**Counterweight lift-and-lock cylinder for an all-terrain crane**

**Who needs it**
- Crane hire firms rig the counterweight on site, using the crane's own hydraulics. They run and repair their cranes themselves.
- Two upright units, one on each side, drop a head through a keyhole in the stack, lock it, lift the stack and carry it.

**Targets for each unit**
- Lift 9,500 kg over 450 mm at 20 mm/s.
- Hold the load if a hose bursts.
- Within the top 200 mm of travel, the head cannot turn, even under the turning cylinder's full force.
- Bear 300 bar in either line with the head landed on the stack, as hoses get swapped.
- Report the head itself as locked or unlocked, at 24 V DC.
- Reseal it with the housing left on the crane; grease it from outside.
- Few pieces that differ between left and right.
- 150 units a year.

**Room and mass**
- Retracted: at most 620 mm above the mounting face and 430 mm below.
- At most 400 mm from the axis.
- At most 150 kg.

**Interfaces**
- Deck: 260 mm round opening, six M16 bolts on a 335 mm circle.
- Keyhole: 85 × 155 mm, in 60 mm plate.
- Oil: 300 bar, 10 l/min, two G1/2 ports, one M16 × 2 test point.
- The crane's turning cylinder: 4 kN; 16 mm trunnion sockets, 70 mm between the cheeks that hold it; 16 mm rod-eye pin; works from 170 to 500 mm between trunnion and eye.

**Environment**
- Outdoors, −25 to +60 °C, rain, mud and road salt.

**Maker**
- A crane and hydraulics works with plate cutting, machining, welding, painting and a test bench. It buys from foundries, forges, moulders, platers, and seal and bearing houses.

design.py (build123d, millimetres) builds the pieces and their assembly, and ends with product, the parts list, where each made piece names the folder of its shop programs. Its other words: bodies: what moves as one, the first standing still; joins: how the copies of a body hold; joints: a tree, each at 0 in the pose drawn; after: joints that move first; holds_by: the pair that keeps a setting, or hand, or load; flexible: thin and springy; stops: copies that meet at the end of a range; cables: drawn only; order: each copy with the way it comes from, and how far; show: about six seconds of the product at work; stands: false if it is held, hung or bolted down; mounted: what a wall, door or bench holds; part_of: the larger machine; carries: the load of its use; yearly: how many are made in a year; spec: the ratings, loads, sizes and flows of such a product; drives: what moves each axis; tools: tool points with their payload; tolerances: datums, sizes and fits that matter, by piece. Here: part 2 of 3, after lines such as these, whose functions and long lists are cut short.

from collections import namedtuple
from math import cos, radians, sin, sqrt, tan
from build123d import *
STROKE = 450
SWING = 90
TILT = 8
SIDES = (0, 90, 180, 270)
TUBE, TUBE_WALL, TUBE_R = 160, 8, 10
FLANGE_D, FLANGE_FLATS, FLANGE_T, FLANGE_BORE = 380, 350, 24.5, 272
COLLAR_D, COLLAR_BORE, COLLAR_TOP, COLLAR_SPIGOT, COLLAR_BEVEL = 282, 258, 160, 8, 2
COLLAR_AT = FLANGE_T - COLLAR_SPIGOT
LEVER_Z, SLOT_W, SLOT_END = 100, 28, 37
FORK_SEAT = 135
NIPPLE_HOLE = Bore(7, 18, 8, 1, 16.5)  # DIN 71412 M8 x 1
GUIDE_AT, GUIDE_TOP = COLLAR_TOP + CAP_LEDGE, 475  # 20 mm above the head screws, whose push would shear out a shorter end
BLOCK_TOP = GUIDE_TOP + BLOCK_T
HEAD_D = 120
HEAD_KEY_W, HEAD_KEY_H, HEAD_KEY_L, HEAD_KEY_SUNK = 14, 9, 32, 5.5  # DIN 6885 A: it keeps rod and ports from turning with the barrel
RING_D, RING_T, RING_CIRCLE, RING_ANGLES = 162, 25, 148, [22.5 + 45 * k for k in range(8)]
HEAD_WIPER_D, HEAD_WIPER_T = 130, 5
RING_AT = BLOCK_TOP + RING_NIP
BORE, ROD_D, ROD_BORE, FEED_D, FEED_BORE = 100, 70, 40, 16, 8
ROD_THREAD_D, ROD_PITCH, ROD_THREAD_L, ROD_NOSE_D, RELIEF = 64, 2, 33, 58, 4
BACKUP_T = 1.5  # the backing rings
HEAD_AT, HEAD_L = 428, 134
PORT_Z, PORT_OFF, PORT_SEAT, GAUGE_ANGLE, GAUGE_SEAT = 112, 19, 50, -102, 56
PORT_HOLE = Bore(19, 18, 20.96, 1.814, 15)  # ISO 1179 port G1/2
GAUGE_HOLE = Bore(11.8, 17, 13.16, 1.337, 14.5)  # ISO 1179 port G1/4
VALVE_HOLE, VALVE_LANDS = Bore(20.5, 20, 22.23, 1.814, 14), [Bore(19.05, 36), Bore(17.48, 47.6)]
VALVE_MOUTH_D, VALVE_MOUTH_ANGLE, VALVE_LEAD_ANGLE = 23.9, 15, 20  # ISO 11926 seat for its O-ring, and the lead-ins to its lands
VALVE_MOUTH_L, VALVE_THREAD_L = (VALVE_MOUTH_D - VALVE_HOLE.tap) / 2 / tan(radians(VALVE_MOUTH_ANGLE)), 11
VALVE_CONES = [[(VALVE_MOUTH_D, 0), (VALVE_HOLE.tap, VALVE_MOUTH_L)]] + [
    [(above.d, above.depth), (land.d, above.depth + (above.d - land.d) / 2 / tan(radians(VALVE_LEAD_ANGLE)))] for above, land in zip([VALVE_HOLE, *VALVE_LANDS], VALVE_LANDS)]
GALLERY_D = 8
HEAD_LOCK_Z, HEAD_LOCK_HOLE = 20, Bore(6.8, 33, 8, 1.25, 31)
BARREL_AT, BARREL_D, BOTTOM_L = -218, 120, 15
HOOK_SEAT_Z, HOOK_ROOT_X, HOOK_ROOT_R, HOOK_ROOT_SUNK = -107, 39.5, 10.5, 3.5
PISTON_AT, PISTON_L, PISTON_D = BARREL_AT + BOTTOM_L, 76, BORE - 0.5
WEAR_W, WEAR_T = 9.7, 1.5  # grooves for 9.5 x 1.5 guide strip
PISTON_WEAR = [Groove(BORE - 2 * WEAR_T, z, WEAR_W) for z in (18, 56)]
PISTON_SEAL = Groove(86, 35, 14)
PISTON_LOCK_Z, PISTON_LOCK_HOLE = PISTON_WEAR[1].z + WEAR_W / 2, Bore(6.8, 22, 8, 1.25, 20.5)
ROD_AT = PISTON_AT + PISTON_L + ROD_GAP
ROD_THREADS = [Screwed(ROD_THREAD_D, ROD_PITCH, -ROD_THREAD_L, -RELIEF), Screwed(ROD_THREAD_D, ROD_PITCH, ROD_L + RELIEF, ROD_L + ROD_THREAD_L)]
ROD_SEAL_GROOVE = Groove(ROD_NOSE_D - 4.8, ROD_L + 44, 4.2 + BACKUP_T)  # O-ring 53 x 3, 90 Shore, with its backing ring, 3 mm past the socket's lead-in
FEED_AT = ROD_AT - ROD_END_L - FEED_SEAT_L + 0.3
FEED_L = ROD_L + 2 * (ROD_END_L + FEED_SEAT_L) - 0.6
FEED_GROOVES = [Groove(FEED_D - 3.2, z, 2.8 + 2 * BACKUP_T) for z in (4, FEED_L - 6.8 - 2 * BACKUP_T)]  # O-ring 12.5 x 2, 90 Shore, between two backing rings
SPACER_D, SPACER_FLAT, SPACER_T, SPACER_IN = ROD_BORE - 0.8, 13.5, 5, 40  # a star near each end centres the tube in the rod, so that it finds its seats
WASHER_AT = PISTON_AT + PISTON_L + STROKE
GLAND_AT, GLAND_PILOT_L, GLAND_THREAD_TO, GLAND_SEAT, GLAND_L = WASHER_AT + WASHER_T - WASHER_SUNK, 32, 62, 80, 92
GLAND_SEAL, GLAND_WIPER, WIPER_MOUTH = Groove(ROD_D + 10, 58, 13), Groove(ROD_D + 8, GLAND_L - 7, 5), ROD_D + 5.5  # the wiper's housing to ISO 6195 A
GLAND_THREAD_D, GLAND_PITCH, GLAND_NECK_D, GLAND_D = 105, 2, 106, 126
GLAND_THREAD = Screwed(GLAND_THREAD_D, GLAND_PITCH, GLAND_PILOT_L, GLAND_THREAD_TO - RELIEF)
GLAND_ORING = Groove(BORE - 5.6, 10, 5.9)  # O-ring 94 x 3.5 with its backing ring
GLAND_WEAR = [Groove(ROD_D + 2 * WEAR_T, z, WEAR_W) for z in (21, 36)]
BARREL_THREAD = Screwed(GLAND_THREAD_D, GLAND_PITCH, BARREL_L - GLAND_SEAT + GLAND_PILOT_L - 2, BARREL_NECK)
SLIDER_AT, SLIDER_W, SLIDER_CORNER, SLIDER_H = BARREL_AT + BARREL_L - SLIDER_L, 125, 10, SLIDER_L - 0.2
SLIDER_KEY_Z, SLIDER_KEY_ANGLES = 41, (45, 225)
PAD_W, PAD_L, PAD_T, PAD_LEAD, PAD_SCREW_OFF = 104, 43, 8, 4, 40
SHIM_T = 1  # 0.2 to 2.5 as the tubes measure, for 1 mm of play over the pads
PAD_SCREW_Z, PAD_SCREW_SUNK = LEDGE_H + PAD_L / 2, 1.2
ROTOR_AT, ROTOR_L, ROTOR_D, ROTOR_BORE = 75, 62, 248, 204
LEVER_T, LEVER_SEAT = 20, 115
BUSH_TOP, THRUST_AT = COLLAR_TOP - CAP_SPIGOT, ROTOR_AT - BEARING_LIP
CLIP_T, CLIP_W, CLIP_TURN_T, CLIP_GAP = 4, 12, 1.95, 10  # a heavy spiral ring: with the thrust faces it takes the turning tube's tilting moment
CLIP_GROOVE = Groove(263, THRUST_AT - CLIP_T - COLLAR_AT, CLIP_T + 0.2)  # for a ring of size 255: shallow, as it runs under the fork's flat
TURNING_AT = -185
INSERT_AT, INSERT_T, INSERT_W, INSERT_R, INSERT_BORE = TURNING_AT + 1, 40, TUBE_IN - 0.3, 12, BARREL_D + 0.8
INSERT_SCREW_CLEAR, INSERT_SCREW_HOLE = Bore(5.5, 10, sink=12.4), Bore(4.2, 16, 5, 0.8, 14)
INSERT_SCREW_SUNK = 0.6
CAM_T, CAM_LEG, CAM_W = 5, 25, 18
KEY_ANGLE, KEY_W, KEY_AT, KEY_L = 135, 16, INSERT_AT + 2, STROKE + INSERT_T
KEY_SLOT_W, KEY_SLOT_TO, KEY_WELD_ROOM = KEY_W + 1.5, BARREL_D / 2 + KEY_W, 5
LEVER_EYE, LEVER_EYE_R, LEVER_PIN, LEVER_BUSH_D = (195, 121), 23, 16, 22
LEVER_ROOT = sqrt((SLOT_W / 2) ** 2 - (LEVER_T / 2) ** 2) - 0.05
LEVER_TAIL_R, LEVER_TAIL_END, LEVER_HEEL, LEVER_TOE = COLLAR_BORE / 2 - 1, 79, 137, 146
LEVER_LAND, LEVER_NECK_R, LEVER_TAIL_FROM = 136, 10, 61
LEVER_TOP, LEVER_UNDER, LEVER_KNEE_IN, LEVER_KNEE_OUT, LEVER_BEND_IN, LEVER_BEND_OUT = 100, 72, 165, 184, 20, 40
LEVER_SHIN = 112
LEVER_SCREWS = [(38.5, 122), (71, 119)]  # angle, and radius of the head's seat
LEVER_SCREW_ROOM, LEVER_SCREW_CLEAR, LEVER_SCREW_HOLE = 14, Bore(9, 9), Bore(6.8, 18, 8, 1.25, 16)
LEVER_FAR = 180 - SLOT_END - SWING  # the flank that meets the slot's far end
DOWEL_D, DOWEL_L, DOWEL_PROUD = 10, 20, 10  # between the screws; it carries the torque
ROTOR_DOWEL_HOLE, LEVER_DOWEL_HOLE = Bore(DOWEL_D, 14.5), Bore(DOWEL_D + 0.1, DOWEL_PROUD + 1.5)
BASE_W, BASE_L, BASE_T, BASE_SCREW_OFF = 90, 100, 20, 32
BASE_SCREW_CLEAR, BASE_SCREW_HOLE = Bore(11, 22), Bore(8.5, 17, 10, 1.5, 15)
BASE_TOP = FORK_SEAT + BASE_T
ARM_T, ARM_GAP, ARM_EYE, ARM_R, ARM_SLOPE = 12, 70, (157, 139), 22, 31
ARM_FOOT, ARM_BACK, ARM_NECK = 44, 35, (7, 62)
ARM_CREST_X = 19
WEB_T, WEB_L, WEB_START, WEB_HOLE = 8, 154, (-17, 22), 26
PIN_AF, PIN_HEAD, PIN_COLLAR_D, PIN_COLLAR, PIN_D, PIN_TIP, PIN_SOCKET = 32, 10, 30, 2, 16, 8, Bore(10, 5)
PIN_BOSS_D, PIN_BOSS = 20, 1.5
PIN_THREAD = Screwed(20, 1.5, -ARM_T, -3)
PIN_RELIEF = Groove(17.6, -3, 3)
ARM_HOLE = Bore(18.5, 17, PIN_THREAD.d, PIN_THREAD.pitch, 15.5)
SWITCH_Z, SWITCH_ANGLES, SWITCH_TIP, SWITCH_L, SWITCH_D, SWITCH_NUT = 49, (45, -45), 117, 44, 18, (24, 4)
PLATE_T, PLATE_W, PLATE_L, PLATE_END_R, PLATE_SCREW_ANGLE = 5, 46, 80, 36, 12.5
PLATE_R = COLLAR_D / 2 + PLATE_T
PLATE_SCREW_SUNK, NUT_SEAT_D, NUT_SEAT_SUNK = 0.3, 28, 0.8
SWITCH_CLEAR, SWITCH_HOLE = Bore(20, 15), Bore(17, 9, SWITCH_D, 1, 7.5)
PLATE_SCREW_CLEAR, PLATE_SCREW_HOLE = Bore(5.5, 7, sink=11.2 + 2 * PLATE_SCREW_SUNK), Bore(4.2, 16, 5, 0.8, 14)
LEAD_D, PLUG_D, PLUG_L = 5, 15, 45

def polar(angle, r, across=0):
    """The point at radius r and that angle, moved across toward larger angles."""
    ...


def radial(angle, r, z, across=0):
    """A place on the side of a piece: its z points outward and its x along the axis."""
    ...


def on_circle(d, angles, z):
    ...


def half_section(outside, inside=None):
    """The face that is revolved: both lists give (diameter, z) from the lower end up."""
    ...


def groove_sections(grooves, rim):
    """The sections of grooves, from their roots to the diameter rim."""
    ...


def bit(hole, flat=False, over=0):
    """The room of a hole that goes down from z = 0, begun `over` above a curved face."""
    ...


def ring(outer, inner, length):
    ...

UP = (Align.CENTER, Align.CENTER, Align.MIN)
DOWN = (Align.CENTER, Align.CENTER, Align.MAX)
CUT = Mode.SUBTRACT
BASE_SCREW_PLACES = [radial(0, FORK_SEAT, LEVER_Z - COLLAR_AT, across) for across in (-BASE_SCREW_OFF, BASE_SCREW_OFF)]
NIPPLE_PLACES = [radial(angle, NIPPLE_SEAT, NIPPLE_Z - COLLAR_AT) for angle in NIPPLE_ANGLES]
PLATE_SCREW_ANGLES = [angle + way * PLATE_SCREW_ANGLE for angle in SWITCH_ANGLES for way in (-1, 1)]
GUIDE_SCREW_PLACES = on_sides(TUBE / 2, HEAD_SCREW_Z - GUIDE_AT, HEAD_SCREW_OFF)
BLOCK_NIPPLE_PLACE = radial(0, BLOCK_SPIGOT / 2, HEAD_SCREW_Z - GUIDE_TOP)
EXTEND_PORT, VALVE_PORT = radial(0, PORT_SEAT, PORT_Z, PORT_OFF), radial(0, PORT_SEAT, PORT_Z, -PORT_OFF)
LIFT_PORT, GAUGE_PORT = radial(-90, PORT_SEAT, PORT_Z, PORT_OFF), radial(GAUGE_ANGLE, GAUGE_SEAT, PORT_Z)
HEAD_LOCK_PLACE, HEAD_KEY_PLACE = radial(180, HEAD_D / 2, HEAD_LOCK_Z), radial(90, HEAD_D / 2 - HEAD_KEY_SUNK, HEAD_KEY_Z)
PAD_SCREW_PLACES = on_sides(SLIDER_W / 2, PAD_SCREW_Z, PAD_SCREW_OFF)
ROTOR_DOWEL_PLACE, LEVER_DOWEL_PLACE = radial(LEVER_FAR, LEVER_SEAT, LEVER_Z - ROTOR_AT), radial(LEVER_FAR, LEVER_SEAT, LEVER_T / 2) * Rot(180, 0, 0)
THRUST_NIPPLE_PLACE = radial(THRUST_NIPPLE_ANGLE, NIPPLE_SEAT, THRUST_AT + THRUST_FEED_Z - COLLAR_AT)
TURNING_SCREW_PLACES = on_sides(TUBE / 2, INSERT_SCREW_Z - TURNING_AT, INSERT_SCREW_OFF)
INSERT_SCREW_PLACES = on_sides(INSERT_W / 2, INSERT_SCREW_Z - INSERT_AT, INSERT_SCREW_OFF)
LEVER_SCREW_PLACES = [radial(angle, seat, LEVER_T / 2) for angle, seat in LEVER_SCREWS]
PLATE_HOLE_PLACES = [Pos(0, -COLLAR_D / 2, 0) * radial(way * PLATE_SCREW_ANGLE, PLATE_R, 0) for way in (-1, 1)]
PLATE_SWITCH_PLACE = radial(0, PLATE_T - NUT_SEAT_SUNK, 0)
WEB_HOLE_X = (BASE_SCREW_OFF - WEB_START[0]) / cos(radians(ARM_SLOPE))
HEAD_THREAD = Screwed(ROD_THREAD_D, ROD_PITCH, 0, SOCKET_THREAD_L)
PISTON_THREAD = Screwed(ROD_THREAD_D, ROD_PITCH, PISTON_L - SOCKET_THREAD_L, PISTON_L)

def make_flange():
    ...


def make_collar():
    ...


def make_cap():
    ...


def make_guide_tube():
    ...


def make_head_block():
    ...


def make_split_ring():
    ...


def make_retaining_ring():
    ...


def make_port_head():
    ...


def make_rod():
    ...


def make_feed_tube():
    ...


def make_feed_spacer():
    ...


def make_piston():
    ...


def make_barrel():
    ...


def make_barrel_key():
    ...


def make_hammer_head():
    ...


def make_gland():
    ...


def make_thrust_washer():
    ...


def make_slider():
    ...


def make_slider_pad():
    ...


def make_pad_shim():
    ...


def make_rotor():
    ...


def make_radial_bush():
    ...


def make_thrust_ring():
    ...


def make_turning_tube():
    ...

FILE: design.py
def make_switch_cam():
    with BuildPart() as part:
        with BuildSketch() as section:
            Polygon((-CAM_T, -CAM_T), (CAM_LEG, -CAM_T), (CAM_LEG, 0), (0, 0), (0, CAM_LEG), (-CAM_T, CAM_LEG), align=None)
            fillet(section.vertices().sort_by_distance((0, 0, 0))[0], TUBE_R)
            fillet(section.vertices().sort_by_distance((-CAM_T, -CAM_T, 0))[0], TUBE_R + CAM_T)
        extrude(amount=CAM_W / 2, both=True)
    return part.part


def guide_outline():
    with BuildSketch() as outline:
        RectangleRounded(INSERT_W, INSERT_W, INSERT_R)
        Circle(INSERT_BORE / 2, mode=CUT)
        # The key's way, with room for its welds at the mouth
        with Locations(Rot(0, 0, 90 - KEY_ANGLE)):
            SlotCenterPoint((KEY_SLOT_TO / 2, 0), (KEY_SLOT_TO, 0), KEY_SLOT_W, mode=CUT)
            with Locations((BARREL_D / 2 - KEY_WELD_ROOM, 0)):
                RegularPolygon(KEY_SLOT_W / 2 + 2 * KEY_WELD_ROOM, 4, mode=CUT)
    return outline.sketch


def make_barrel_guide():
    with BuildPart() as part:
        extrude(guide_outline(), INSERT_T)
        chamfer(part.faces().sort_by(Axis.Z)[-1].outer_wire().edges(), 1)
        with Locations(*INSERT_SCREW_PLACES):
            add(bit(INSERT_SCREW_HOLE), mode=CUT)
    return part.part


def tangent(point, centre, r, way):
    """Where a line from the point touches the circle, on its left (1) or right (-1) hand."""
    out = Vector(point) - Vector(centre)
    along = r / out.length
    return Vector(centre) + out.normalized() * r * along + Vector(out.Y, -out.X).normalized() * way * r * sqrt(1 - along ** 2)


def lever_outline():
    """About the unit's axis. The root's two flanks are the stops, at the slot's two ends."""
    def flank(angle, r, way):
        return polar(angle, sqrt(r ** 2 - LEVER_ROOT ** 2), way * LEVER_ROOT)

    knee_in, knee_out = (LEVER_KNEE_IN, LEVER_TOP), (LEVER_KNEE_OUT, LEVER_UNDER)
    neck, land, tail = flank(LEVER_FAR, LEVER_TOE, 1), flank(LEVER_FAR, LEVER_LAND, 1), polar(LEVER_TAIL_FROM, LEVER_TAIL_R)
    left, right = tangent(knee_in, LEVER_EYE, LEVER_EYE_R, 1), tangent(knee_out, LEVER_EYE, LEVER_EYE_R, -1)
    with BuildSketch() as outline:
        with BuildLine():
            Polyline(flank(SLOT_END, LEVER_SEAT, -1), flank(SLOT_END, LEVER_HEEL, -1), (LEVER_SHIN, LEVER_TOP), knee_in, left)
            TangentArc(left, right, tangent=left - Vector(knee_in))
            Polyline(right, knee_out, (LEVER_TOE, LEVER_UNDER), neck, land)
            ThreePointArc(land, flank(LEVER_FAR, LEVER_TAIL_R, 1), tail)
            RadiusArc(tail, polar(LEVER_TAIL_END, LEVER_TAIL_R), LEVER_TAIL_R)
            Line(polar(LEVER_TAIL_END, LEVER_TAIL_R), polar(LEVER_TAIL_END, LEVER_SEAT))
            RadiusArc(polar(LEVER_TAIL_END, LEVER_SEAT), flank(SLOT_END, LEVER_SEAT, -1), -LEVER_SEAT)
        make_face()
        for corner, r in ((knee_in, LEVER_BEND_IN), (knee_out, LEVER_BEND_OUT), ((LEVER_SHIN, LEVER_TOP), LEVER_BEND_OUT), ((LEVER_TOE, LEVER_UNDER), LEVER_BEND_OUT),
                          (neck, LEVER_NECK_R)):
            fillet(outline.vertices().sort_by_distance((*corner, 0))[0], r)
    return outline.sketch


def make_lever():
    with BuildPart() as part:
        extrude(lever_outline(), LEVER_T, dir=(0, 0, 1))
        with Locations((*LEVER_EYE, LEVER_T)):
            Hole(LEVER_BUSH_D / 2)
        with Locations(*LEVER_SCREW_PLACES):
            Cylinder(LEVER_SCREW_ROOM / 2, LEVER_T + 5, align=UP, mode=CUT)
            add(bit(LEVER_SCREW_CLEAR), mode=CUT)
        with Locations(LEVER_DOWEL_PLACE):
            add(bit(LEVER_DOWEL_HOLE, over=1), mode=CUT)
    return part.part


def make_fork_base():
    with BuildPart() as part:
        Box(BASE_L, BASE_W, BASE_T, align=UP)
        with Locations((0, -BASE_SCREW_OFF, BASE_T), (0, BASE_SCREW_OFF, BASE_T)):
            add(bit(BASE_SCREW_CLEAR), mode=CUT)
    return part.part


def arm_outline():
    """From the middle of its foot."""
    eye, side = Vector(ARM_EYE), Vector(-sin(radians(ARM_SLOPE)), cos(radians(ARM_SLOPE))) * ARM_R
    upper, lower = eye + side, eye - side
    crest = (ARM_CREST_X, upper.Y - (upper.X - ARM_CREST_X) * tan(radians(ARM_SLOPE)))
    throat = (ARM_FOOT, lower.Y - (lower.X - ARM_FOOT) * tan(radians(ARM_SLOPE)))
    with BuildSketch() as outline:
        with BuildLine():
            Polyline(upper, crest, ARM_NECK, (-ARM_FOOT, ARM_BACK), (-ARM_FOOT, 0), (ARM_FOOT, 0), throat, lower)
            TangentArc(lower, upper, tangent=lower - Vector(throat))
        make_face()
        for corner in (crest, ARM_NECK, (-ARM_FOOT, ARM_BACK), throat):
            fillet(outline.vertices().sort_by_distance((*corner, 0))[0], ARM_T)
    return outline.sketch


def make_fork_arm():
    with BuildPart() as part:
        extrude(arm_outline(), ARM_T, dir=(0, 0, 1))
        with Locations((*ARM_EYE, ARM_T)):
            add(bit(ARM_HOLE), mode=CUT)
    return part.part


def web_outline():
    with BuildSketch() as outline:
        Rectangle(WEB_L, ARM_GAP, align=(Align.MIN, Align.CENTER))
        with Locations((WEB_HOLE_X, 0)):
            Circle(WEB_HOLE / 2, mode=CUT)  # lets the screw beneath and its key through
    return outline.sketch


def make_fork_web():
    with BuildPart() as part:
        extrude(web_outline(), WEB_T / 2, both=True)
    return part.part


PIN_CORNERS, PIN_TOP = PIN_AF / cos(radians(30)), PIN_COLLAR + PIN_HEAD + PIN_BOSS
PIN_OUT = [(PIN_D - 2.1, -ARM_T - PIN_TIP), (PIN_D - 0.1, 1 - ARM_T - PIN_TIP), (PIN_D - 0.1, -ARM_T), (PIN_THREAD.d - 2.4, -ARM_T), (PIN_THREAD.d, 1.2 - ARM_T), (PIN_THREAD.d, 0),
           (PIN_COLLAR_D, 0), (PIN_COLLAR_D, PIN_COLLAR), (PIN_AF, PIN_COLLAR), (PIN_AF + 6, PIN_COLLAR + 1.7), (PIN_AF + 6, PIN_COLLAR + PIN_HEAD - 2), (PIN_AF - 1, PIN_COLLAR + PIN_HEAD),
           (PIN_BOSS_D + 1, PIN_COLLAR + PIN_HEAD), (PIN_BOSS_D - 1, PIN_TOP)]


def make_fork_pin():
    with BuildPart() as part:
        revolve(half_section(PIN_OUT), Axis.Z)
        with BuildSketch():
            RegularPolygon(PIN_CORNERS / 2, 6)
        extrude(amount=ARM_T + PIN_TIP, both=True, mode=Mode.INTERSECT)
        revolve(groove_sections([PIN_RELIEF], PIN_THREAD.d + 2), Axis.Z, mode=CUT)
        with Locations((0, 0, PIN_TOP)):
            add(bit(PIN_SOCKET), mode=CUT)
    return part.part


def plate_outline():
    """The switch plate in the flat, long along x."""
    with BuildSketch() as outline:
        SlotOverall(PLATE_L, 2 * PLATE_END_R)
        Rectangle(PLATE_L, PLATE_W, mode=Mode.INTERSECT)
        fillet(outline.vertices(), PLATE_T)
    return outline.sketch


def make_switch_plate():
    spread = tan(PLATE_L / (2 * PLATE_R - PLATE_T)) / (PLATE_L / 2)
    with BuildPart() as part:
        with Locations((0, -COLLAR_D / 2, -PLATE_W)):
            add(ring(2 * PLATE_R, COLLAR_D, 2 * PLATE_W))
        # The cut ends stand square to the rolled sheet
        with BuildPart(mode=Mode.INTERSECT):
            for y in (-2 * PLATE_T, 2 * PLATE_T):
                with BuildSketch(Plane.XZ.offset(-y)):
                    add(plate_outline().transform_geometry(Matrix([[(COLLAR_D / 2 + y) * spread, 0, 0, 0], [0, 1, 0, 0], [0, 0, 1, 0], [0, 0, 0, 1]])))
            loft()
        with Locations(PLATE_SWITCH_PLACE):
            Cylinder(NUT_SEAT_D / 2, PLATE_T, align=UP, mode=CUT)
            add(bit(SWITCH_HOLE), mode=CUT)
        with Locations(*PLATE_HOLE_PLACES):
            add(bit(PLATE_SCREW_CLEAR, over=1), mode=CUT)
    return part.part


# Bought parts

def hexagon(af, z):
    with BuildSketch(Plane.XY.offset(z)) as sketch:
        RegularPolygon(af / 2, 6, major_radius=False)
    return sketch.sketch


def make_cap_screw(d, length, head, key):
    """ISO 4762."""
    with BuildPart() as part:
        revolve(half_section([(d - 1.2, -length), (d, 0.6 - length), (d, 0), (head, 0), (head, 0.9 * d), (head - 0.18 * d, d)]), Axis.Z)
        extrude(hexagon(key, d), -0.55 * d, mode=CUT)
    return part.part


def make_countersunk_screw(d, length, key):
    """ISO 10642."""
    with BuildPart() as part:
        revolve(half_section([(0.8 * d, -length), (d, 0.1 * d - length), (d, -0.62 * d), (2.24 * d, 0)]), Axis.Z)
        extrude(hexagon(key, 0), -0.44 * d, mode=CUT)
    return part.part


def make_set_screw(d, length, key):
    """ISO 4026."""
    with BuildPart() as part:
        revolve(half_section([(d - 1.2, -length), (d, 0.6 - length), (d, 0)]), Axis.Z)
        extrude(hexagon(key, 0), -0.39 * length, mode=CUT)
    return part.part


def make_lock_screw():
    """M8 x 12, with a brass tip that spares the thread which it locks."""
    with BuildPart() as part:
        add(make_set_screw(8, 12, 4))
        with Locations((0, 0, -12)):
            Cylinder(2.5, 2, align=DOWN)
    return part.part


def make_dowel():
    """ISO 2338."""
    with BuildPart() as part:
        Cylinder(DOWEL_D / 2, DOWEL_L, align=UP)
        chamfer(part.edges().filter_by(GeomType.CIRCLE), 0.1 * DOWEL_D)
    return part.part


def make_head_key():
    """DIN 6885 A."""
    with BuildPart() as part:
        with BuildSketch():
            SlotOverall(HEAD_KEY_L, HEAD_KEY_W)
        extrude(amount=HEAD_KEY_H)
        chamfer(part.faces().filter_by(Plane.XY).edges(), 0.5)
    return part.part


def make_o_ring(bore, cord):
    with BuildPart() as part:
        Torus((bore + cord) / 2, cord / 2)
    return part.part


def make_open_ring(outer, inner, length, gap):
    """A guide ring or backing ring as fitted, with its butt gap."""
    with BuildPart() as part:
        add(ring(outer, inner, length))
        Box(outer, gap, length, align=(Align.MIN, Align.CENTER, Align.MIN), mode=CUT)
    return part.part


def make_circlip():
    """Two turns of flat wire, wound into the groove from one end; the offset between them is drawn as a step."""
    inner = CLIP_GROOVE.root - 2 * CLIP_W
    with BuildPart() as part:
        for z, start, sweep_angle, high in ((0, CLIP_GAP, 360 - CLIP_GAP, CLIP_TURN_T), (CLIP_T - CLIP_TURN_T, -CLIP_GAP, 360 - CLIP_GAP, CLIP_TURN_T), (0, -CLIP_GAP, CLIP_GAP, CLIP_T)):
            revolve(Rot(0, 0, start) * half_section([(CLIP_GROOVE.root, z), (CLIP_GROOVE.root, z + high)], [(inner, z), (inner, z + high)]), Axis.Z, sweep_angle)
    return part.part


def make_lip_seal(groove, running, squeeze):
    """A U-cup whose lips, at z = 0, press on the groove's root and on the running face."""
    length, outer, inner = groove.width - 0.4, max(groove.root, running), min(groove.root, running)
    middle, lip = (outer + inner) / 2, (outer - inner) / 4
    with BuildPart() as part:
        revolve(half_section([(middle, 0.4 * length), (outer - lip, 0), (outer + 2 * squeeze, 1), (outer, 0.5 * length), (outer, length)],
                             [(inner + lip, 0), (inner - 2 * squeeze, 1), (inner, 0.5 * length), (inner, length)]), Axis.Z)
    return part.part


def make_piston_seal():
    """A double-acting compact seal, with a lip toward each side."""
    root, _, width = PISTON_SEAL
    lips = [(BORE - 1.5, 0.2), (BORE + 1.5, 3), (BORE - 1.5, width / 2), (BORE + 1.5, width - 3), (BORE - 1.5, width - 0.2)]
    with BuildPart() as part:
        revolve(half_section(lips, [(root + 3, 0.2), (root - 0.5, 3), (root + 3, width / 2), (root - 0.5, width - 3), (root + 3, width - 0.2)]), Axis.Z)
    return part.part


def make_rod_wiper():
    """Its foot snaps into the groove, and its lip stands out through the gland's mouth."""
    root, _, width = GLAND_WIPER
    with BuildPart() as part:
        revolve(half_section([(root, 0.1), (root + 0.5, width / 2), (root, width - 0.1), (WIPER_MOUTH - 0.5, width - 0.1), (ROD_D + 1.5, width + 3)],
                             [(ROD_D + 1, 0.1), (ROD_D + 1.5, width - 1), (ROD_D - 0.8, width + 3)]), Axis.Z)
    return part.part


def make_head_wiper():
    with BuildPart() as part:
        revolve(half_section([(HEAD_WIPER_D, 0), (HEAD_WIPER_D, HEAD_WIPER_T - 1), (HEAD_D + 5, HEAD_WIPER_T - 1), (HEAD_D + 2, HEAD_WIPER_T + 1.5)],
                             [(HEAD_D + 3, 0), (HEAD_D + 2, HEAD_WIPER_T - 2), (HEAD_D - 1, HEAD_WIPER_T + 1.5)]), Axis.Z)
    return part.part


def make_grease_nipple():
    """DIN 71412 A, M8 x 1."""
    with BuildPart() as part:
        revolve(half_section([(7, -5.5), (8, -5), (8, 0), (6, 3), (4.5, 5), (6.5, 7), (6.5, 8), (4, 10)], [(2.5, -5.5), (2.5, 9), (0, 9), (0, 10)]), Axis.Z)
        extrude(hexagon(9, 0), 3)
    return part.part


def make_nipple_cap():
    """It snaps over the nipple's ball."""
    with BuildPart() as part:
        revolve(half_section([(9, 4), (9, 9), (7.5, 15), (6, 16)], [(5.6, 4), (5.6, 5.8), (6.5, 7), (6.5, 8), (4, 10), (0, 10), (0, 16)]), Axis.Z)
    return part.part


# Stud couplings: stud diameter, spanner size, hexagon's height, cone thread, bore, stud length
COUPLING, GAUGE_COUPLING, CONE_L = (PORT_HOLE.tap, 27, 14, 22, 12, 14), (GAUGE_HOLE.tap, 19, 8, 16, 7, 12), 12


def make_coupling(stud, af, high, cone, bore, stud_l, shut=False):
    with BuildPart() as part:
        revolve(half_section([(stud - 2, -stud_l), (stud, 1 - stud_l), (stud, 0), (af, 0), (af, 3), (cone, 3), (cone, high + CONE_L - 1), (cone - 2, high + CONE_L)]), Axis.Z)
        extrude(hexagon(af, 3), high - 3)
        Hole(bore / 2)
        if shut:  # by its check valve, until a gauge is screwed on
            Cylinder(bore / 2, high, align=UP)
    return part.part


def make_dust_cap(cone, outer, length):
    with BuildPart() as part:
        revolve(half_section([(outer, 0), (outer, length - 1.5), (outer - 3, length)]), Axis.Z)
        with BuildPart(mode=Mode.INTERSECT):
            Cylinder(outer / 2, 4, align=UP)
            extrude(hexagon(0.9 * outer, 4), length)
        Cylinder(cone / 2, CONE_L, align=UP, mode=CUT)
    return part.part


def make_holding_valve():
    upper, lower = VALVE_LANDS
    line, waist, tip = PORT_SEAT - PORT_OFF, 15, 1.5 - lower.depth
    nose = [(lower.d - 1.5, tip), (lower.d, tip + 1), (lower.d, tip + 7), (waist, tip + 7)]
    land = [(waist, GALLERY_D / 2 - line), (upper.d, GALLERY_D / 2 - line), (upper.d, -VALVE_CONES[1][1][1]), (waist + 2, -VALVE_CONES[1][1][1])]
    neck = [(waist + 2, -VALVE_THREAD_L), (VALVE_HOLE.tap, -VALVE_THREAD_L), (VALVE_HOLE.tap, -VALVE_MOUTH_L), (VALVE_MOUTH_D, 0)]
    with BuildPart() as part:
        revolve(half_section(nose + land + neck + [(22, 13), (20, 14), (20, 19), (15, 19), (15, 31), (13, 32)]), Axis.Z)
        extrude(hexagon(25.4, 0), 11)
        extrude(hexagon(18, 20), 7)
        extrude(hexagon(6, 32), -4, mode=CUT)
        with Locations((0, 0, tip)):
            Cylinder(GALLERY_D / 2, GALLERY_D / 2 - line - tip, align=UP, mode=CUT)
        with Locations(*[radial(angle, 0, -line) for angle in SIDES[:2]]):
            Cylinder(2.5, 20, mode=CUT)
    return part.part


def make_switch():
    with BuildPart() as part:
        revolve(half_section([(SWITCH_D - 1, 0), (SWITCH_D, 0.5), (SWITCH_D, SWITCH_L - 5), (SWITCH_D - 2, SWITCH_L - 5), (SWITCH_D - 2, SWITCH_L - 2), (9, SWITCH_L - 2), (8, SWITCH_L + 2)]), Axis.Z)
    return part.part


def make_switch_nut():
    with BuildPart() as part:
        extrude(hexagon(SWITCH_NUT[0], 0), SWITCH_NUT[1])
        Hole(SWITCH_D / 2)
    return part.part


def make_plug():
    """IEC 61076-2-101 M12, A-coded, moulded to the switch's lead at z = 0."""
    with BuildPart() as part:
        revolve(half_section([(8, 0), (10, 10), (PLUG_D, 13), (PLUG_D, PLUG_L - 8), (12, PLUG_L - 8), (12, PLUG_L)]), Axis.Z)
        with Locations((0, 0, PLUG_L)):
            Cylinder(4.2, 7, align=DOWN, mode=CUT)
    return part.part


UNIT = Pos(0, 0, FLANGE_FLATS / 2 * cos(radians(TILT)) + FLANGE_T * sin(radians(TILT))) * Rot(90 + TILT, 0, 0)


def at(z):
    return UNIT * Pos(0, 0, z)


def point(x, y, z):
    return [round(v, 3) for v in (UNIT * Pos(x, y, z)).position]


def way(x, y, z):
    return [round(v, 6) for v in ((UNIT * Pos(x, y, z)).position - UNIT.position).normalized()]


def outward(angle):
    return way(*polar(angle, 1), 0)


TO_PORTS, TO_HAMMER = way(0, 0, 1), way(0, 0, -1)
FORK = UNIT * Pos(0, BASE_TOP, LEVER_Z)
PORTS = at(HEAD_AT)

LEADS_AIR = [[((126, 144, 46), (0, 1, 0)), ((100, 168, 40), (-1, 0, 0)), ((0, 166, 37), (-1, 0, 0)), ((-103, 164, 38), (-1, -0.15, 0)), ((-172, 124, 42), (-0.5, -0.85, 0)),
              ((-191, 33, 48), (0, -1, 0)), ((-180, -60, 46), (0.25, -1, 0)), ((-138, -130, 44), (0.8, -0.6, 0))],
             [((-133, 140, 50), (-0.6, 0.8, 0)), ((-162, 146, 52), (-0.9, -0.45, 0)), ((-185, 100, 54), (-0.2, -1, 0)), ((-191, 33, 54), (0, -1, 0)),
              ((-178, -60, 53), (0.25, -1, 0)), ((-130, -126, 56), (0.85, -0.5, 0.1))]]
LEADS_FLOOR = [[(-100, -60, 4, 170), (-120, -137, 3, 205), (-146, -182, 3, 220), (-215, -226, 3, 245), (-256, -242, 3, 235), (-288, -280, 3, 190), (-268, -308, 3, 85),
                (-245, -282, 3, 20), (-225, -250, 8, 50), (-182, -240, 8, 100), (-123, -254, 3, 115), (-79, -278, 3, 120)],
               [(-72, -80, 5, 160), (-76, -135, 3, 210), (-111, -185, 3, 215), (-149, -228, 8, 240), (-190, -228, 14, 295), (-222, -206, 9, 280), (-256, -218, 8, 235),
                (-278, -246, 9, 190), (-256, -268, 9, 85), (-222, -242, 14, 60), (-180, -233, 3, 100), (-123, -247, 3, 112), (-79, -268, 3, 110)]]
PLUG_SPOTS = [(-45, -292), (-45, -275)]
PLUG_PLACES = [Pos(x, y, PLUG_D / 2) * Rot(0, 90, 0) for x, y in PLUG_SPOTS]

if __name__ == "__main__":
    fork_arm, fork_pin, split_ring, slider_pad, switch_plate = make_fork_arm(), make_fork_pin(), make_split_ring(), make_slider_pad(), make_switch_plate()
    head_screw, base_screw, lever_screw, ring_screw = make_cap_screw(12, 20, 18, 10), make_cap_screw(10, 30, 16, 8), make_cap_screw(8, 16, 13, 6), make_cap_screw(6, 35, 10, 5)
    plate_screw, guide_screw, pad_screw = make_countersunk_screw(5, 16, 3), make_countersunk_screw(5, 20, 3), make_countersunk_screw(6, 16, 4)
    lock_screw, key_screw = make_lock_screw(), make_set_screw(10, 30, 5)
    piston_ring, rod_ring = make_open_ring(BORE - 0.06, BORE - 2 * WEAR_T, WEAR_W - 0.2, 3), make_open_ring(ROD_D + 2 * WEAR_T, ROD_D + 0.06, WEAR_W - 0.2, 3)
    feed_o_ring, nipple, switch, switch_nut, plug = make_o_ring(12.5, 2), make_grease_nipple(), make_switch(), make_switch_nut(), make_plug()
    coupling, dust_cap, pad_shim, feed_spacer = make_coupling(*COUPLING), make_dust_cap(COUPLING[3], 27, 16), make_pad_shim(), make_feed_spacer()
    feed_backing_ring = make_open_ring(FEED_D - 0.04, FEED_GROOVES[0].root, BACKUP_T, 0.3)
    assembly = Compound(children=[
        UNIT * make_flange(),  # Flange-1
        at(COLLAR_AT) * make_collar(),  # Collar-1
        at(COLLAR_TOP) * make_cap(),  # Cap-1
        at(GUIDE_AT) * make_guide_tube(),  # Guide tube-1
        at(GUIDE_TOP) * make_head_block(),  # Head block-1
        *[at(GUIDE_AT) * place * head_screw for place in GUIDE_SCREW_PLACES],  # Head screw, thread lock
        *[at(BLOCK_TOP) * Rot(0, 0, angle) * split_ring for angle in (90, 270)],  # Split ring
        at(RING_AT) * make_retaining_ring(),  # Retaining ring-1
        at(RING_AT + RING_T - HEAD_WIPER_T) * make_head_wiper(),  # Head wiper-1
        *[UNIT * place * ring_screw for place in on_circle(RING_CIRCLE, RING_ANGLES, RING_AT + RING_T)],  # Ring screw
        PORTS * make_port_head(),  # Port head-1
        PORTS * HEAD_KEY_PLACE * make_head_key(),  # Head key-1
        PORTS * radial(180, ROD_THREAD_D / 2 + 14, HEAD_LOCK_Z) * lock_screw,  # Lock screw-1
        *[PORTS * place * coupling for place in (EXTEND_PORT, LIFT_PORT)],  # Coupling
        *[PORTS * place * Pos(0, 0, COUPLING[2]) * dust_cap for place in (EXTEND_PORT, LIFT_PORT)],  # Dust cap
        PORTS * GAUGE_PORT * make_coupling(*GAUGE_COUPLING, shut=True),  # Gauge coupling-1
        PORTS * GAUGE_PORT * Pos(0, 0, GAUGE_COUPLING[2]) * make_dust_cap(GAUGE_COUPLING[3], 21, 15),  # Gauge cap-1
        PORTS * VALVE_PORT * make_holding_valve(),  # Holding valve-1
        at(ROD_AT) * make_rod(),  # Rod-1
        at(ROD_AT + ROD_SEAL_GROOVE.z + (ROD_SEAL_GROOVE.width + BACKUP_T) / 2) * make_o_ring(53, 3),  # Rod O-ring-1
        at(ROD_AT + ROD_SEAL_GROOVE.z) * make_open_ring(ROD_NOSE_D - 0.04, ROD_SEAL_GROOVE.root, BACKUP_T, 0.5),  # Rod backing ring-1
        at(FEED_AT) * make_feed_tube(),  # Feed tube-1
        *[at(FEED_AT + groove.z + groove.width / 2) * feed_o_ring for groove in FEED_GROOVES],  # Feed O-ring
        *[at(FEED_AT + z) * feed_backing_ring for groove in FEED_GROOVES for z in (groove.z, groove.z + groove.width - BACKUP_T)],  # Feed backing ring
        *[at(FEED_AT + z) * feed_spacer for z in (SPACER_IN, FEED_L - SPACER_IN - SPACER_T)],  # Feed spacer
        at(PISTON_AT) * make_piston(),  # Piston-1
        at(PISTON_AT) * radial(0, ROD_THREAD_D / 2 + 14, PISTON_LOCK_Z) * lock_screw,  # Lock screw-2
        at(PISTON_AT + PISTON_SEAL.z) * make_piston_seal(),  # Piston seal-1
        *[at(PISTON_AT + groove.z + 0.1) * piston_ring for groove in PISTON_WEAR],  # Piston guide ring
        at(BARREL_AT) * make_barrel(),  # Barrel-1
        at(KEY_AT) * Rot(0, 0, -KEY_ANGLE) * Pos(0, (BARREL_D + KEY_W) / 2, 0) * make_barrel_key(),  # Barrel key-1
        at(BARREL_AT) * make_hammer_head(),  # Hammer head-1
        at(GLAND_AT) * make_gland(),  # Gland-1
        at(WASHER_AT) * make_thrust_washer(),  # Thrust washer-1

        at(GLAND_AT + GLAND_ORING.z + (GLAND_ORING.width - BACKUP_T) / 2) * make_o_ring(94, 3.5),  # Gland O-ring-1
        at(GLAND_AT + GLAND_ORING.z + GLAND_ORING.width - BACKUP_T) * make_open_ring(BORE - 0.06, GLAND_ORING.root, BACKUP_T, 0.5),  # Backing ring-1
        *[at(GLAND_AT + groove.z + 0.1) * rod_ring for groove in GLAND_WEAR],  # Rod guide ring
        at(GLAND_AT + GLAND_SEAL.z + 0.2) * make_lip_seal(GLAND_SEAL, ROD_D, 0.4),  # Rod seal-1
        at(GLAND_AT + GLAND_WIPER.z) * make_rod_wiper(),  # Rod wiper-1
        at(SLIDER_AT) * make_slider(),  # Slider-1
        *[at(SLIDER_AT) * radial(angle, GLAND_NECK_D / 2 - 0.1 + 30, SLIDER_KEY_Z) * key_screw for angle in SLIDER_KEY_ANGLES],  # Key screw
        *[at(SLIDER_AT) * radial(angle, SLIDER_W / 2, PAD_SCREW_Z) * pad_shim for angle in SIDES],  # Pad shim
        *[at(SLIDER_AT) * radial(angle, SLIDER_W / 2 + SHIM_T, PAD_SCREW_Z) * slider_pad for angle in SIDES],  # Slider pad
        *[at(SLIDER_AT) * place * Pos(0, 0, SHIM_T + PAD_T - PAD_SCREW_SUNK) * pad_screw for place in PAD_SCREW_PLACES],  # Pad screw, thread lock
        at(BUSH_TOP) * Rot(180, 0, 0) * make_radial_bush(),  # Radial bush-1
        at(THRUST_AT) * make_thrust_ring(),  # Thrust ring-1
        at(THRUST_AT - CLIP_T) * make_circlip(),  # Circlip-1
        at(ROTOR_AT) * make_rotor(),  # Rotor-1
        at(TURNING_AT) * make_turning_tube(),  # Turning tube-1
        UNIT * Pos(-TUBE / 2, TUBE / 2, SWITCH_Z) * Rot(0, 0, -90) * make_switch_cam(),  # Switch cam-1
        at(ROTOR_AT) * ROTOR_DOWEL_PLACE * Pos(0, 0, DOWEL_PROUD - DOWEL_L) * make_dowel(),  # Dowel-1
        at(INSERT_AT) * make_barrel_guide(),  # Barrel guide-1
        *[at(TURNING_AT) * place * Pos(0, 0, -INSERT_SCREW_SUNK) * guide_screw for place in TURNING_SCREW_PLACES],  # Guide screw
        at(LEVER_Z - LEVER_T / 2) * make_lever(),  # Lever-1
        UNIT * Pos(*LEVER_EYE, LEVER_Z - LEVER_T / 2) * ring(LEVER_BUSH_D, LEVER_PIN, LEVER_T),  # Lever bush-1
        *[at(LEVER_Z - LEVER_T / 2) * place * lever_screw for place in LEVER_SCREW_PLACES],  # Lever screw, thread lock
        UNIT * radial(0, FORK_SEAT, LEVER_Z) * make_fork_base(),  # Fork base-1
        *[FORK * Pos(0, 0, z) * fork_arm for z in (ARM_GAP / 2, -ARM_GAP / 2 - ARM_T)],  # Fork arm
        FORK * Pos(*WEB_START) * Rot(0, 0, ARM_SLOPE) * Rot(-90, 0, 0) * make_fork_web(),  # Fork web-1
        *[FORK * Pos(*ARM_EYE) * Rot(turn, 0, 0) * Pos(0, 0, ARM_GAP / 2 + ARM_T) * fork_pin for turn in (0, 180)],  # Fork pin
        *[at(COLLAR_AT) * place * Pos(0, 0, BASE_T) * base_screw for place in BASE_SCREW_PLACES],  # Fork screw
        *[at(SWITCH_Z) * Rot(0, 0, -angle) * Pos(0, COLLAR_D / 2, 0) * switch_plate for angle in SWITCH_ANGLES],  # Switch plate
        *[UNIT * radial(angle, PLATE_R - PLATE_SCREW_SUNK, SWITCH_Z) * plate_screw for angle in PLATE_SCREW_ANGLES],  # Plate screw
        *[UNIT * radial(angle, SWITCH_TIP, SWITCH_Z) * switch for angle in SWITCH_ANGLES],  # Proximity switch
        *[UNIT * radial(angle, PLATE_R - NUT_SEAT_SUNK, SWITCH_Z) * switch_nut for angle in SWITCH_ANGLES],  # Switch nut
        *[place * plug for place in PLUG_PLACES],  # Plug
        *[at(COLLAR_AT) * place * nipple for place in NIPPLE_PLACES],  # Grease nipple
        at(GUIDE_TOP) * BLOCK_NIPPLE_PLACE * nipple,  # Grease nipple-3
        at(COLLAR_AT) * THRUST_NIPPLE_PLACE * nipple,  # Grease nipple-4
        at(COLLAR_AT) * NIPPLE_PLACES[1] * make_nipple_cap(),  # Nipple cap-1
    ])

S355, YELLOW, PRIMER = "structural steel S355", "#d6ab14 paint", "#6b3b39 paint"


def made(name, material=S355, finish=YELLOW, **more):
    return {name: {"folder": name.lower().replace(" ", "_"), "material": material, "finish": finish, **more}}


def thread(male, d, pitch, low, high):
    return {"male": male, "d": d, "pitch": pitch, "from": [0, 0, low], "to": [0, 0, high]}


def copies(name, count, first=1):
    return [f"{name}-{k}" for k in range(first, first + count)]


def put(names, heading, travel):
    return {"put": [names] if isinstance(names, str) else names, "from": heading, "travel": travel}


def round_square(name, each, travel):
    """The steps that put `each` copies on each of the four sides."""
    return [put(copies(name, each, 1 + each * k), outward(angle), travel) for k, angle in enumerate(SIDES)]


def mouth(port):
    """A point in a coupling's bore."""
    return point(*(Pos(0, 0, HEAD_AT) * port * Pos(0, 0, COUPLING[2])).position)


def lead(angle, air, floor, plug):
    start = ["frame", point(*polar(angle, SWITCH_TIP + SWITCH_L + 2), SWITCH_Z), outward(angle)]
    return {"d": LEAD_D, "finish": "black rubber",
            "through": [start] + [["frame", point(*p), way(*w)] for p, w in air] + [["frame", [x, y, z], [*polar(heading, 1), 0]] for x, y, z, heading in floor + [(*plug, PLUG_D / 2, 90)]]}


product = {
    "name": "Hydraulic counterweight lift-and-lock cylinder",
    "yearly": 150,
    "pieces": {
        **made("Flange"), **made("Collar"), **made("Cap", "cast steel"), **made("Guide tube"), **made("Head block"), **made("Retaining ring"),
        **made("Port head", threads=[thread(False, *HEAD_THREAD)]),
        **made("Split ring", finish="zinc steel"),
        **made("Rod", "alloy steel 42CrMo4", "chrome", threads=[thread(True, *t) for t in ROD_THREADS]),
        **made("Feed tube", finish="steel"), **made("Feed spacer", finish="steel"),
        **made("Piston", "steel C45", "steel", threads=[thread(False, *PISTON_THREAD)]),
        **made("Barrel", finish=PRIMER, threads=[thread(False, *BARREL_THREAD)]),
        **made("Barrel key", finish=PRIMER),
        # The hammer head is G20Mn5+QT to EN 10293, quenched, tempered and crack-tested by the foundry, 27 J at -40 C; the cap is G20Mn5+N
        **made("Hammer head", "cast steel", PRIMER),
        **made("Gland", "steel C45", "zinc steel", threads=[thread(True, *GLAND_THREAD)]),
        **made("Slider", finish="zinc steel"), **made("Pad shim", "stainless steel 304", "stainless steel"),
        **made("Slider pad", "acetal (POM)", "white plastic"), **made("Barrel guide", "acetal (POM)", "white plastic"),
        **made("Radial bush", "phosphor bronze", "bronze"), **made("Thrust ring", "phosphor bronze", "bronze"), **made("Thrust washer", "phosphor bronze", "bronze"),
        **made("Rotor", finish=PRIMER), **made("Turning tube", finish=PRIMER), **made("Switch cam", finish=PRIMER),
        **made("Lever"), **made("Fork base"), **made("Fork web"),
        **made("Switch plate", threads=[{**thread(False, SWITCH_D, SWITCH_HOLE.pitch, 0, 0), "from": [0, 0, 0], "to": [0, PLATE_T - NUT_SEAT_SUNK, 0]}]),
        **made("Fork arm", threads=[{**thread(False, PIN_THREAD.d, PIN_THREAD.pitch, 0, 0), "from": [*ARM_EYE, 0], "to": [*ARM_EYE, ARM_T]}]),
        **made("Fork pin", "steel C45", threads=[thread(True, *PIN_THREAD)]),
        "Head screw, thread lock": {"bought": "ISO4762 M12x20", "finish": YELLOW},
        "Fork screw": {"bought": "ISO4762 M10x30", "finish": YELLOW},
        "Lever screw, thread lock": {"bought": "ISO4762 M8x16"},
        "Ring screw": {"bought": "ISO4762 M6x35", "finish": YELLOW},
        "Pad screw, thread lock": {"bought": "ISO10642 M6x16"},
        "Guide screw": {"bought": "ISO10642 M5x20", "finish": "blackened steel"},
        "Plate screw": {"bought": "ISO10642 M5x16", "finish": YELLOW},
        "Lock screw": {"bought": "set screw M8x12 with brass tip", "material": "steel", "finish": "blackened steel", "threads": [thread(True, 8, 1.25, 0, -12)]},
        "Key screw": {"bought": "ISO4026 M10x30"},
        "Dowel": {"bought": f"ISO2338 {DOWEL_D}x{DOWEL_L}"},
        "Head key": {"bought": "parallel key DIN 6885 A 14 x 9 x 32", "material": "steel C45", "finish": "steel"},
        "Rod O-ring": {"bought": "ORING 53x3", "material": "rubber NBR"},
        "Feed O-ring": {"bought": "ORING 12.5x2", "material": "rubber NBR"},
        "Gland O-ring": {"bought": "ORING 94x3.5", "material": "rubber NBR"},
        "Backing ring": {"bought": "split backing ring 94.4 x 100 x 1.5", "material": "PTFE", "finish": "white plastic", "flexible": True},
        "Rod backing ring": {"bought": "split backing ring 53.2 x 58 x 1.5", "material": "PTFE", "finish": "white plastic", "flexible": True},
        "Feed backing ring": {"bought": "split backing ring 12.8 x 16 x 1.5", "material": "PTFE", "finish": "white plastic", "flexible": True},
        "Piston seal": {"bought": "double-acting piston seal 100 x 86 x 14, polyurethane, 400 bar", "material": "TPU", "finish": "blue plastic"},
        "Rod seal": {"bought": "U-cup rod seal 70 x 80 x 12, polyurethane, 400 bar", "material": "TPU", "finish": "blue plastic"},
        "Rod wiper": {"bought": "wiper 70 x 78 x 5 / 8, nitrile", "material": "rubber NBR", "finish": "black rubber"},
        "Head wiper": {"bought": "press-in wiper 120 x 130 x 5, nitrile", "material": "rubber NBR", "finish": "black rubber"},
        "Piston guide ring": {"bought": "guide strip 9.5 x 1.5, cut for a 100 bore", "material": "phenolic laminate", "finish": "brown plastic", "flexible": True},
        "Rod guide ring": {"bought": "guide strip 9.5 x 1.5, cut for a 70 rod", "material": "phenolic laminate", "finish": "brown plastic", "flexible": True},
        "Circlip": {"bought": f"two-turn spiral circlip of size 255, heavy duty, strip 2 x 12, for a {CLIP_GROOVE.root} groove", "material": "spring steel", "finish": "blackened steel", "flexible": True},
        "Lever bush": {"bought": "hardened steel bush DIN 1498 16 x 22 x 20", "material": "spring steel", "finish": "blackened steel"},
        "Grease nipple": {"bought": "grease nipple DIN 71412 A M8x1", "material": "steel", "finish": "zinc steel", "threads": [thread(True, NIPPLE_HOLE.tap, NIPPLE_HOLE.pitch, 0, -5.5)]},
        "Nipple cap": {"bought": "protective cap for a DIN 71412 nipple", "material": "TPE", "finish": YELLOW},
        "Coupling": {"bought": "stud coupling ISO 8434-1 15L G1/2 with captive seal, 315 bar", "material": "steel", "finish": "zinc steel",
                     "threads": [thread(True, PORT_HOLE.tap, PORT_HOLE.pitch, 0, -COUPLING[5]), thread(True, COUPLING[3], 1.5, COUPLING[2], COUPLING[2] + CONE_L)]},
        "Gauge coupling": {"bought": "self-sealing test coupling ISO 15171-2 M16x2, G1/4 with captive seal, 630 bar", "material": "steel", "finish": "zinc steel",
                           "threads": [thread(True, GAUGE_HOLE.tap, GAUGE_HOLE.pitch, 0, -GAUGE_COUPLING[5]), thread(True, GAUGE_COUPLING[3], 2, GAUGE_COUPLING[2], GAUGE_COUPLING[2] + CONE_L)]},
        "Dust cap": {"bought": "threaded dust cap M22x1.5", "material": "HDPE", "finish": "#e8d21c plastic", "threads": [thread(False, COUPLING[3], 1.5, 0, CONE_L)]},
        "Gauge cap": {"bought": "threaded dust cap M16x2", "material": "HDPE", "finish": "#c8464a plastic", "threads": [thread(False, GAUGE_COUPLING[3], 2, 0, CONE_L)]},
        "Holding valve": {"bought": "counterbalance cartridge valve, size 10 (7/8-14 UNF), with its seals, 30 l/min, set to 320 bar, pilot ratio 4.5", "material": "steel", "finish": "zinc steel", "grams": 150,
                          "threads": [thread(True, VALVE_HOLE.tap, VALVE_HOLE.pitch, -VALVE_MOUTH_L, -VALVE_THREAD_L)]},
        "Proximity switch": {"bought": "inductive proximity switch M18x1, 5 mm, PNP, 24 V DC 200 mA, IP67, with lead", "material": "stainless steel 304", "finish": YELLOW, "grams": 60,
                             "threads": [thread(True, SWITCH_D, 1, 0, SWITCH_L - 5)]},
        "Switch nut": {"bought": "lock nut M18x1", "material": "stainless steel 304", "finish": YELLOW, "threads": [thread(False, SWITCH_D, 1, 0, SWITCH_NUT[1])]},
        "Plug": {"bought": "moulded plug M12, A-coded, 3 pins, 24 V 4 A, IP67", "material": "PA6", "finish": "black plastic", "grams": 15},
    },
    "bodies": {
        "frame": ["Flange-1"],
        "rotor": ["Rotor-1", "Turning tube-1", "Switch cam-1", "Lever-1", "Lever bush-1", "Dowel-1", "Barrel guide-1",
                  *copies("Lever screw, thread lock", 2), *copies("Guide screw", 8)],
        "barrel": ["Barrel-1", "Barrel key-1", "Hammer head-1", "Gland-1", "Thrust washer-1", "Gland O-ring-1", "Backing ring-1", "Rod seal-1", "Rod wiper-1", "Slider-1",
                   *copies("Rod guide ring", 2), *copies("Key screw", 2), *copies("Pad shim", 4), *copies("Slider pad", 4), *copies("Pad screw, thread lock", 8)],
    },
    # All welds are MAG (the feed spacers TIG), laid before paint, seals and bearings go on. Beads are not drawn, and the bevels stay open
    # The cap is welded to the collar all round, first inside in its bevel, and then outside, where the seam seals and is dressed flush.
    # The collar is welded as a plain ring. Its bore is finished once cap and guide tube are on. With the flange on, its slots and seats are cut from
    # the guide tube's faces, and so are the flange's face and holes. The rotor's journals and thrust face are finished after welding too, and
    # the lever's holes are drilled in a jig that locates in its notches. So the stops leave the two squares in line.
    # The barrel's key is stitched on with 4 mm fillets before honing; a fixture holds the hammer head's flats to that key. Its weld is tested by ultrasound.
    # The slit bush, the m6 dowel and the wiper's case are oversize as bought, and are drawn as fitted
    "joins": [["Collar-1", "Flange-1", "weld"], ["Cap-1", "Collar-1", "weld"], ["Guide tube-1", "Cap-1", "weld"],
              ["Rotor-1", "Turning tube-1", "weld"], ["Switch cam-1", "Turning tube-1", "weld"], ["Hammer head-1", "Barrel-1", "weld"], ["Barrel key-1", "Barrel-1", "weld"],
              *[[spacer, "Feed tube-1", "weld"] for spacer in copies("Feed spacer", 2)],
              *[[arm, other, "weld"] for arm in copies("Fork arm", 2) for other in ("Fork base-1", "Fork web-1")],
              ["Lever bush-1", "Lever-1", "press"], ["Dowel-1", "Rotor-1", "press"], ["Head wiper-1", "Retaining ring-1", "press"], ["Thrust washer-1", "Gland-1", "press"],
              ["Nipple cap-1", "Grease nipple-2", "snap"]],
    "joints": [
        {"name": "lock", "type": "hinge", "on": "frame", "moves": "rotor", "at": point(0, 0, LEVER_Z), "axis": TO_HAMMER, "range": [0, SWING],
         "after": {"lift": STROKE}, "holds_by": "load"},
        # The barrel is keyed to the rotor over the whole stroke, and slides and swivels on the fixed rod
        {"name": "lift", "type": "slide", "on": "rotor", "moves": "barrel", "at": point(0, 0, INSERT_AT), "axis": TO_HAMMER, "range": [0, STROKE]},
    ],
    "stops": [{"joint": "lock", "at": 0, "between": ["Lever-1", "Collar-1"]}, {"joint": "lock", "at": SWING, "between": ["Lever-1", "Collar-1"]},
              {"joint": "lift", "at": 0, "between": ["Hammer head-1", "Piston-1"]}, {"joint": "lift", "at": STROKE, "between": ["Thrust washer-1", "Piston-1"]}],
    # 300 bar on the rod side's 4,005 mm2, before about 3% of seal friction; the holding valve is the brake, and gives way at 128 kN
    "drives": [{"joint": "lift", "by": ["Rod-1", "Barrel-1"], "rated": 120000, "peak": 120000, "speed": 20, "brake": True}],
    "tools": [{"on": "Hammer head-1", "at": point(0, 0, BARREL_AT + HOOK_SEAT_Z), "payload_kg": 9500}],
    # Oil: the crane's pump and directional valve. The three dust caps come off for its two hoses and its gauge line.
    # Extend, 70 bar in use (it bears 300) and 10 l/min: Coupling-1, feed tube, under the piston; 50 bar of it pilots the holding valve open.
    # Lift, 300 bar and 5 l/min: Coupling-2, holding valve, the rod's bore, over the piston. The crane's stop button centres its valve, and the holding valve shuts.
    # The gauge coupling reads the load's pressure, and stays shut by itself.
    # 24 V DC from the crane's controller, which fuses it, 0.2 A a switch: Plug-1 and the first lead to Proximity switch-1 (locked),
    # Plug-2 and the second to Proximity switch-2 (unlocked); each lead has plus, minus and a signal to an input of the controller.
    "cables": [lead(angle, air, floor, plug) for angle, air, floor, plug in zip(SWITCH_ANGLES, LEADS_AIR, LEADS_FLOOR, PLUG_SPOTS)],
    # The lock, key, guide and plate screws and the fork pins get thread lock too. The cylinder goes in with the lever at 0 and the hooks across the fork.
    # Piston and port head are tightened against each other, by the piston's four holes and the head's flats, before they go into the barrel:
    "order": [
        {"put": ["Flange-1"]},
        {"group": "housing", "steps": [{"put": ["Collar-1"]}, put("Cap-1", TO_PORTS, 30), put("Guide tube-1", TO_PORTS, 40)]},
        put("@housing", TO_PORTS, 30), put("Radial bush-1", TO_HAMMER, 180),
        {"group": "rotor", "steps": [{"put": ["Turning tube-1"]}, put("Rotor-1", TO_PORTS, 100), put("Switch cam-1", outward(-45), 30), put("Dowel-1", outward(LEVER_FAR), 30)]},
        put("@rotor", TO_HAMMER, 180), put("Thrust ring-1", TO_HAMMER, 290), put("Circlip-1", TO_HAMMER, 280),
        {"group": "lever", "steps": [{"put": ["Lever-1"]}, put("Lever bush-1", TO_PORTS, 30)]},
        put("@lever", outward(LEVER_FAR), 60),
        *[put(f"Lever screw, thread lock-{k}", outward(angle), 50) for k, (angle, _) in enumerate(LEVER_SCREWS, 1)],
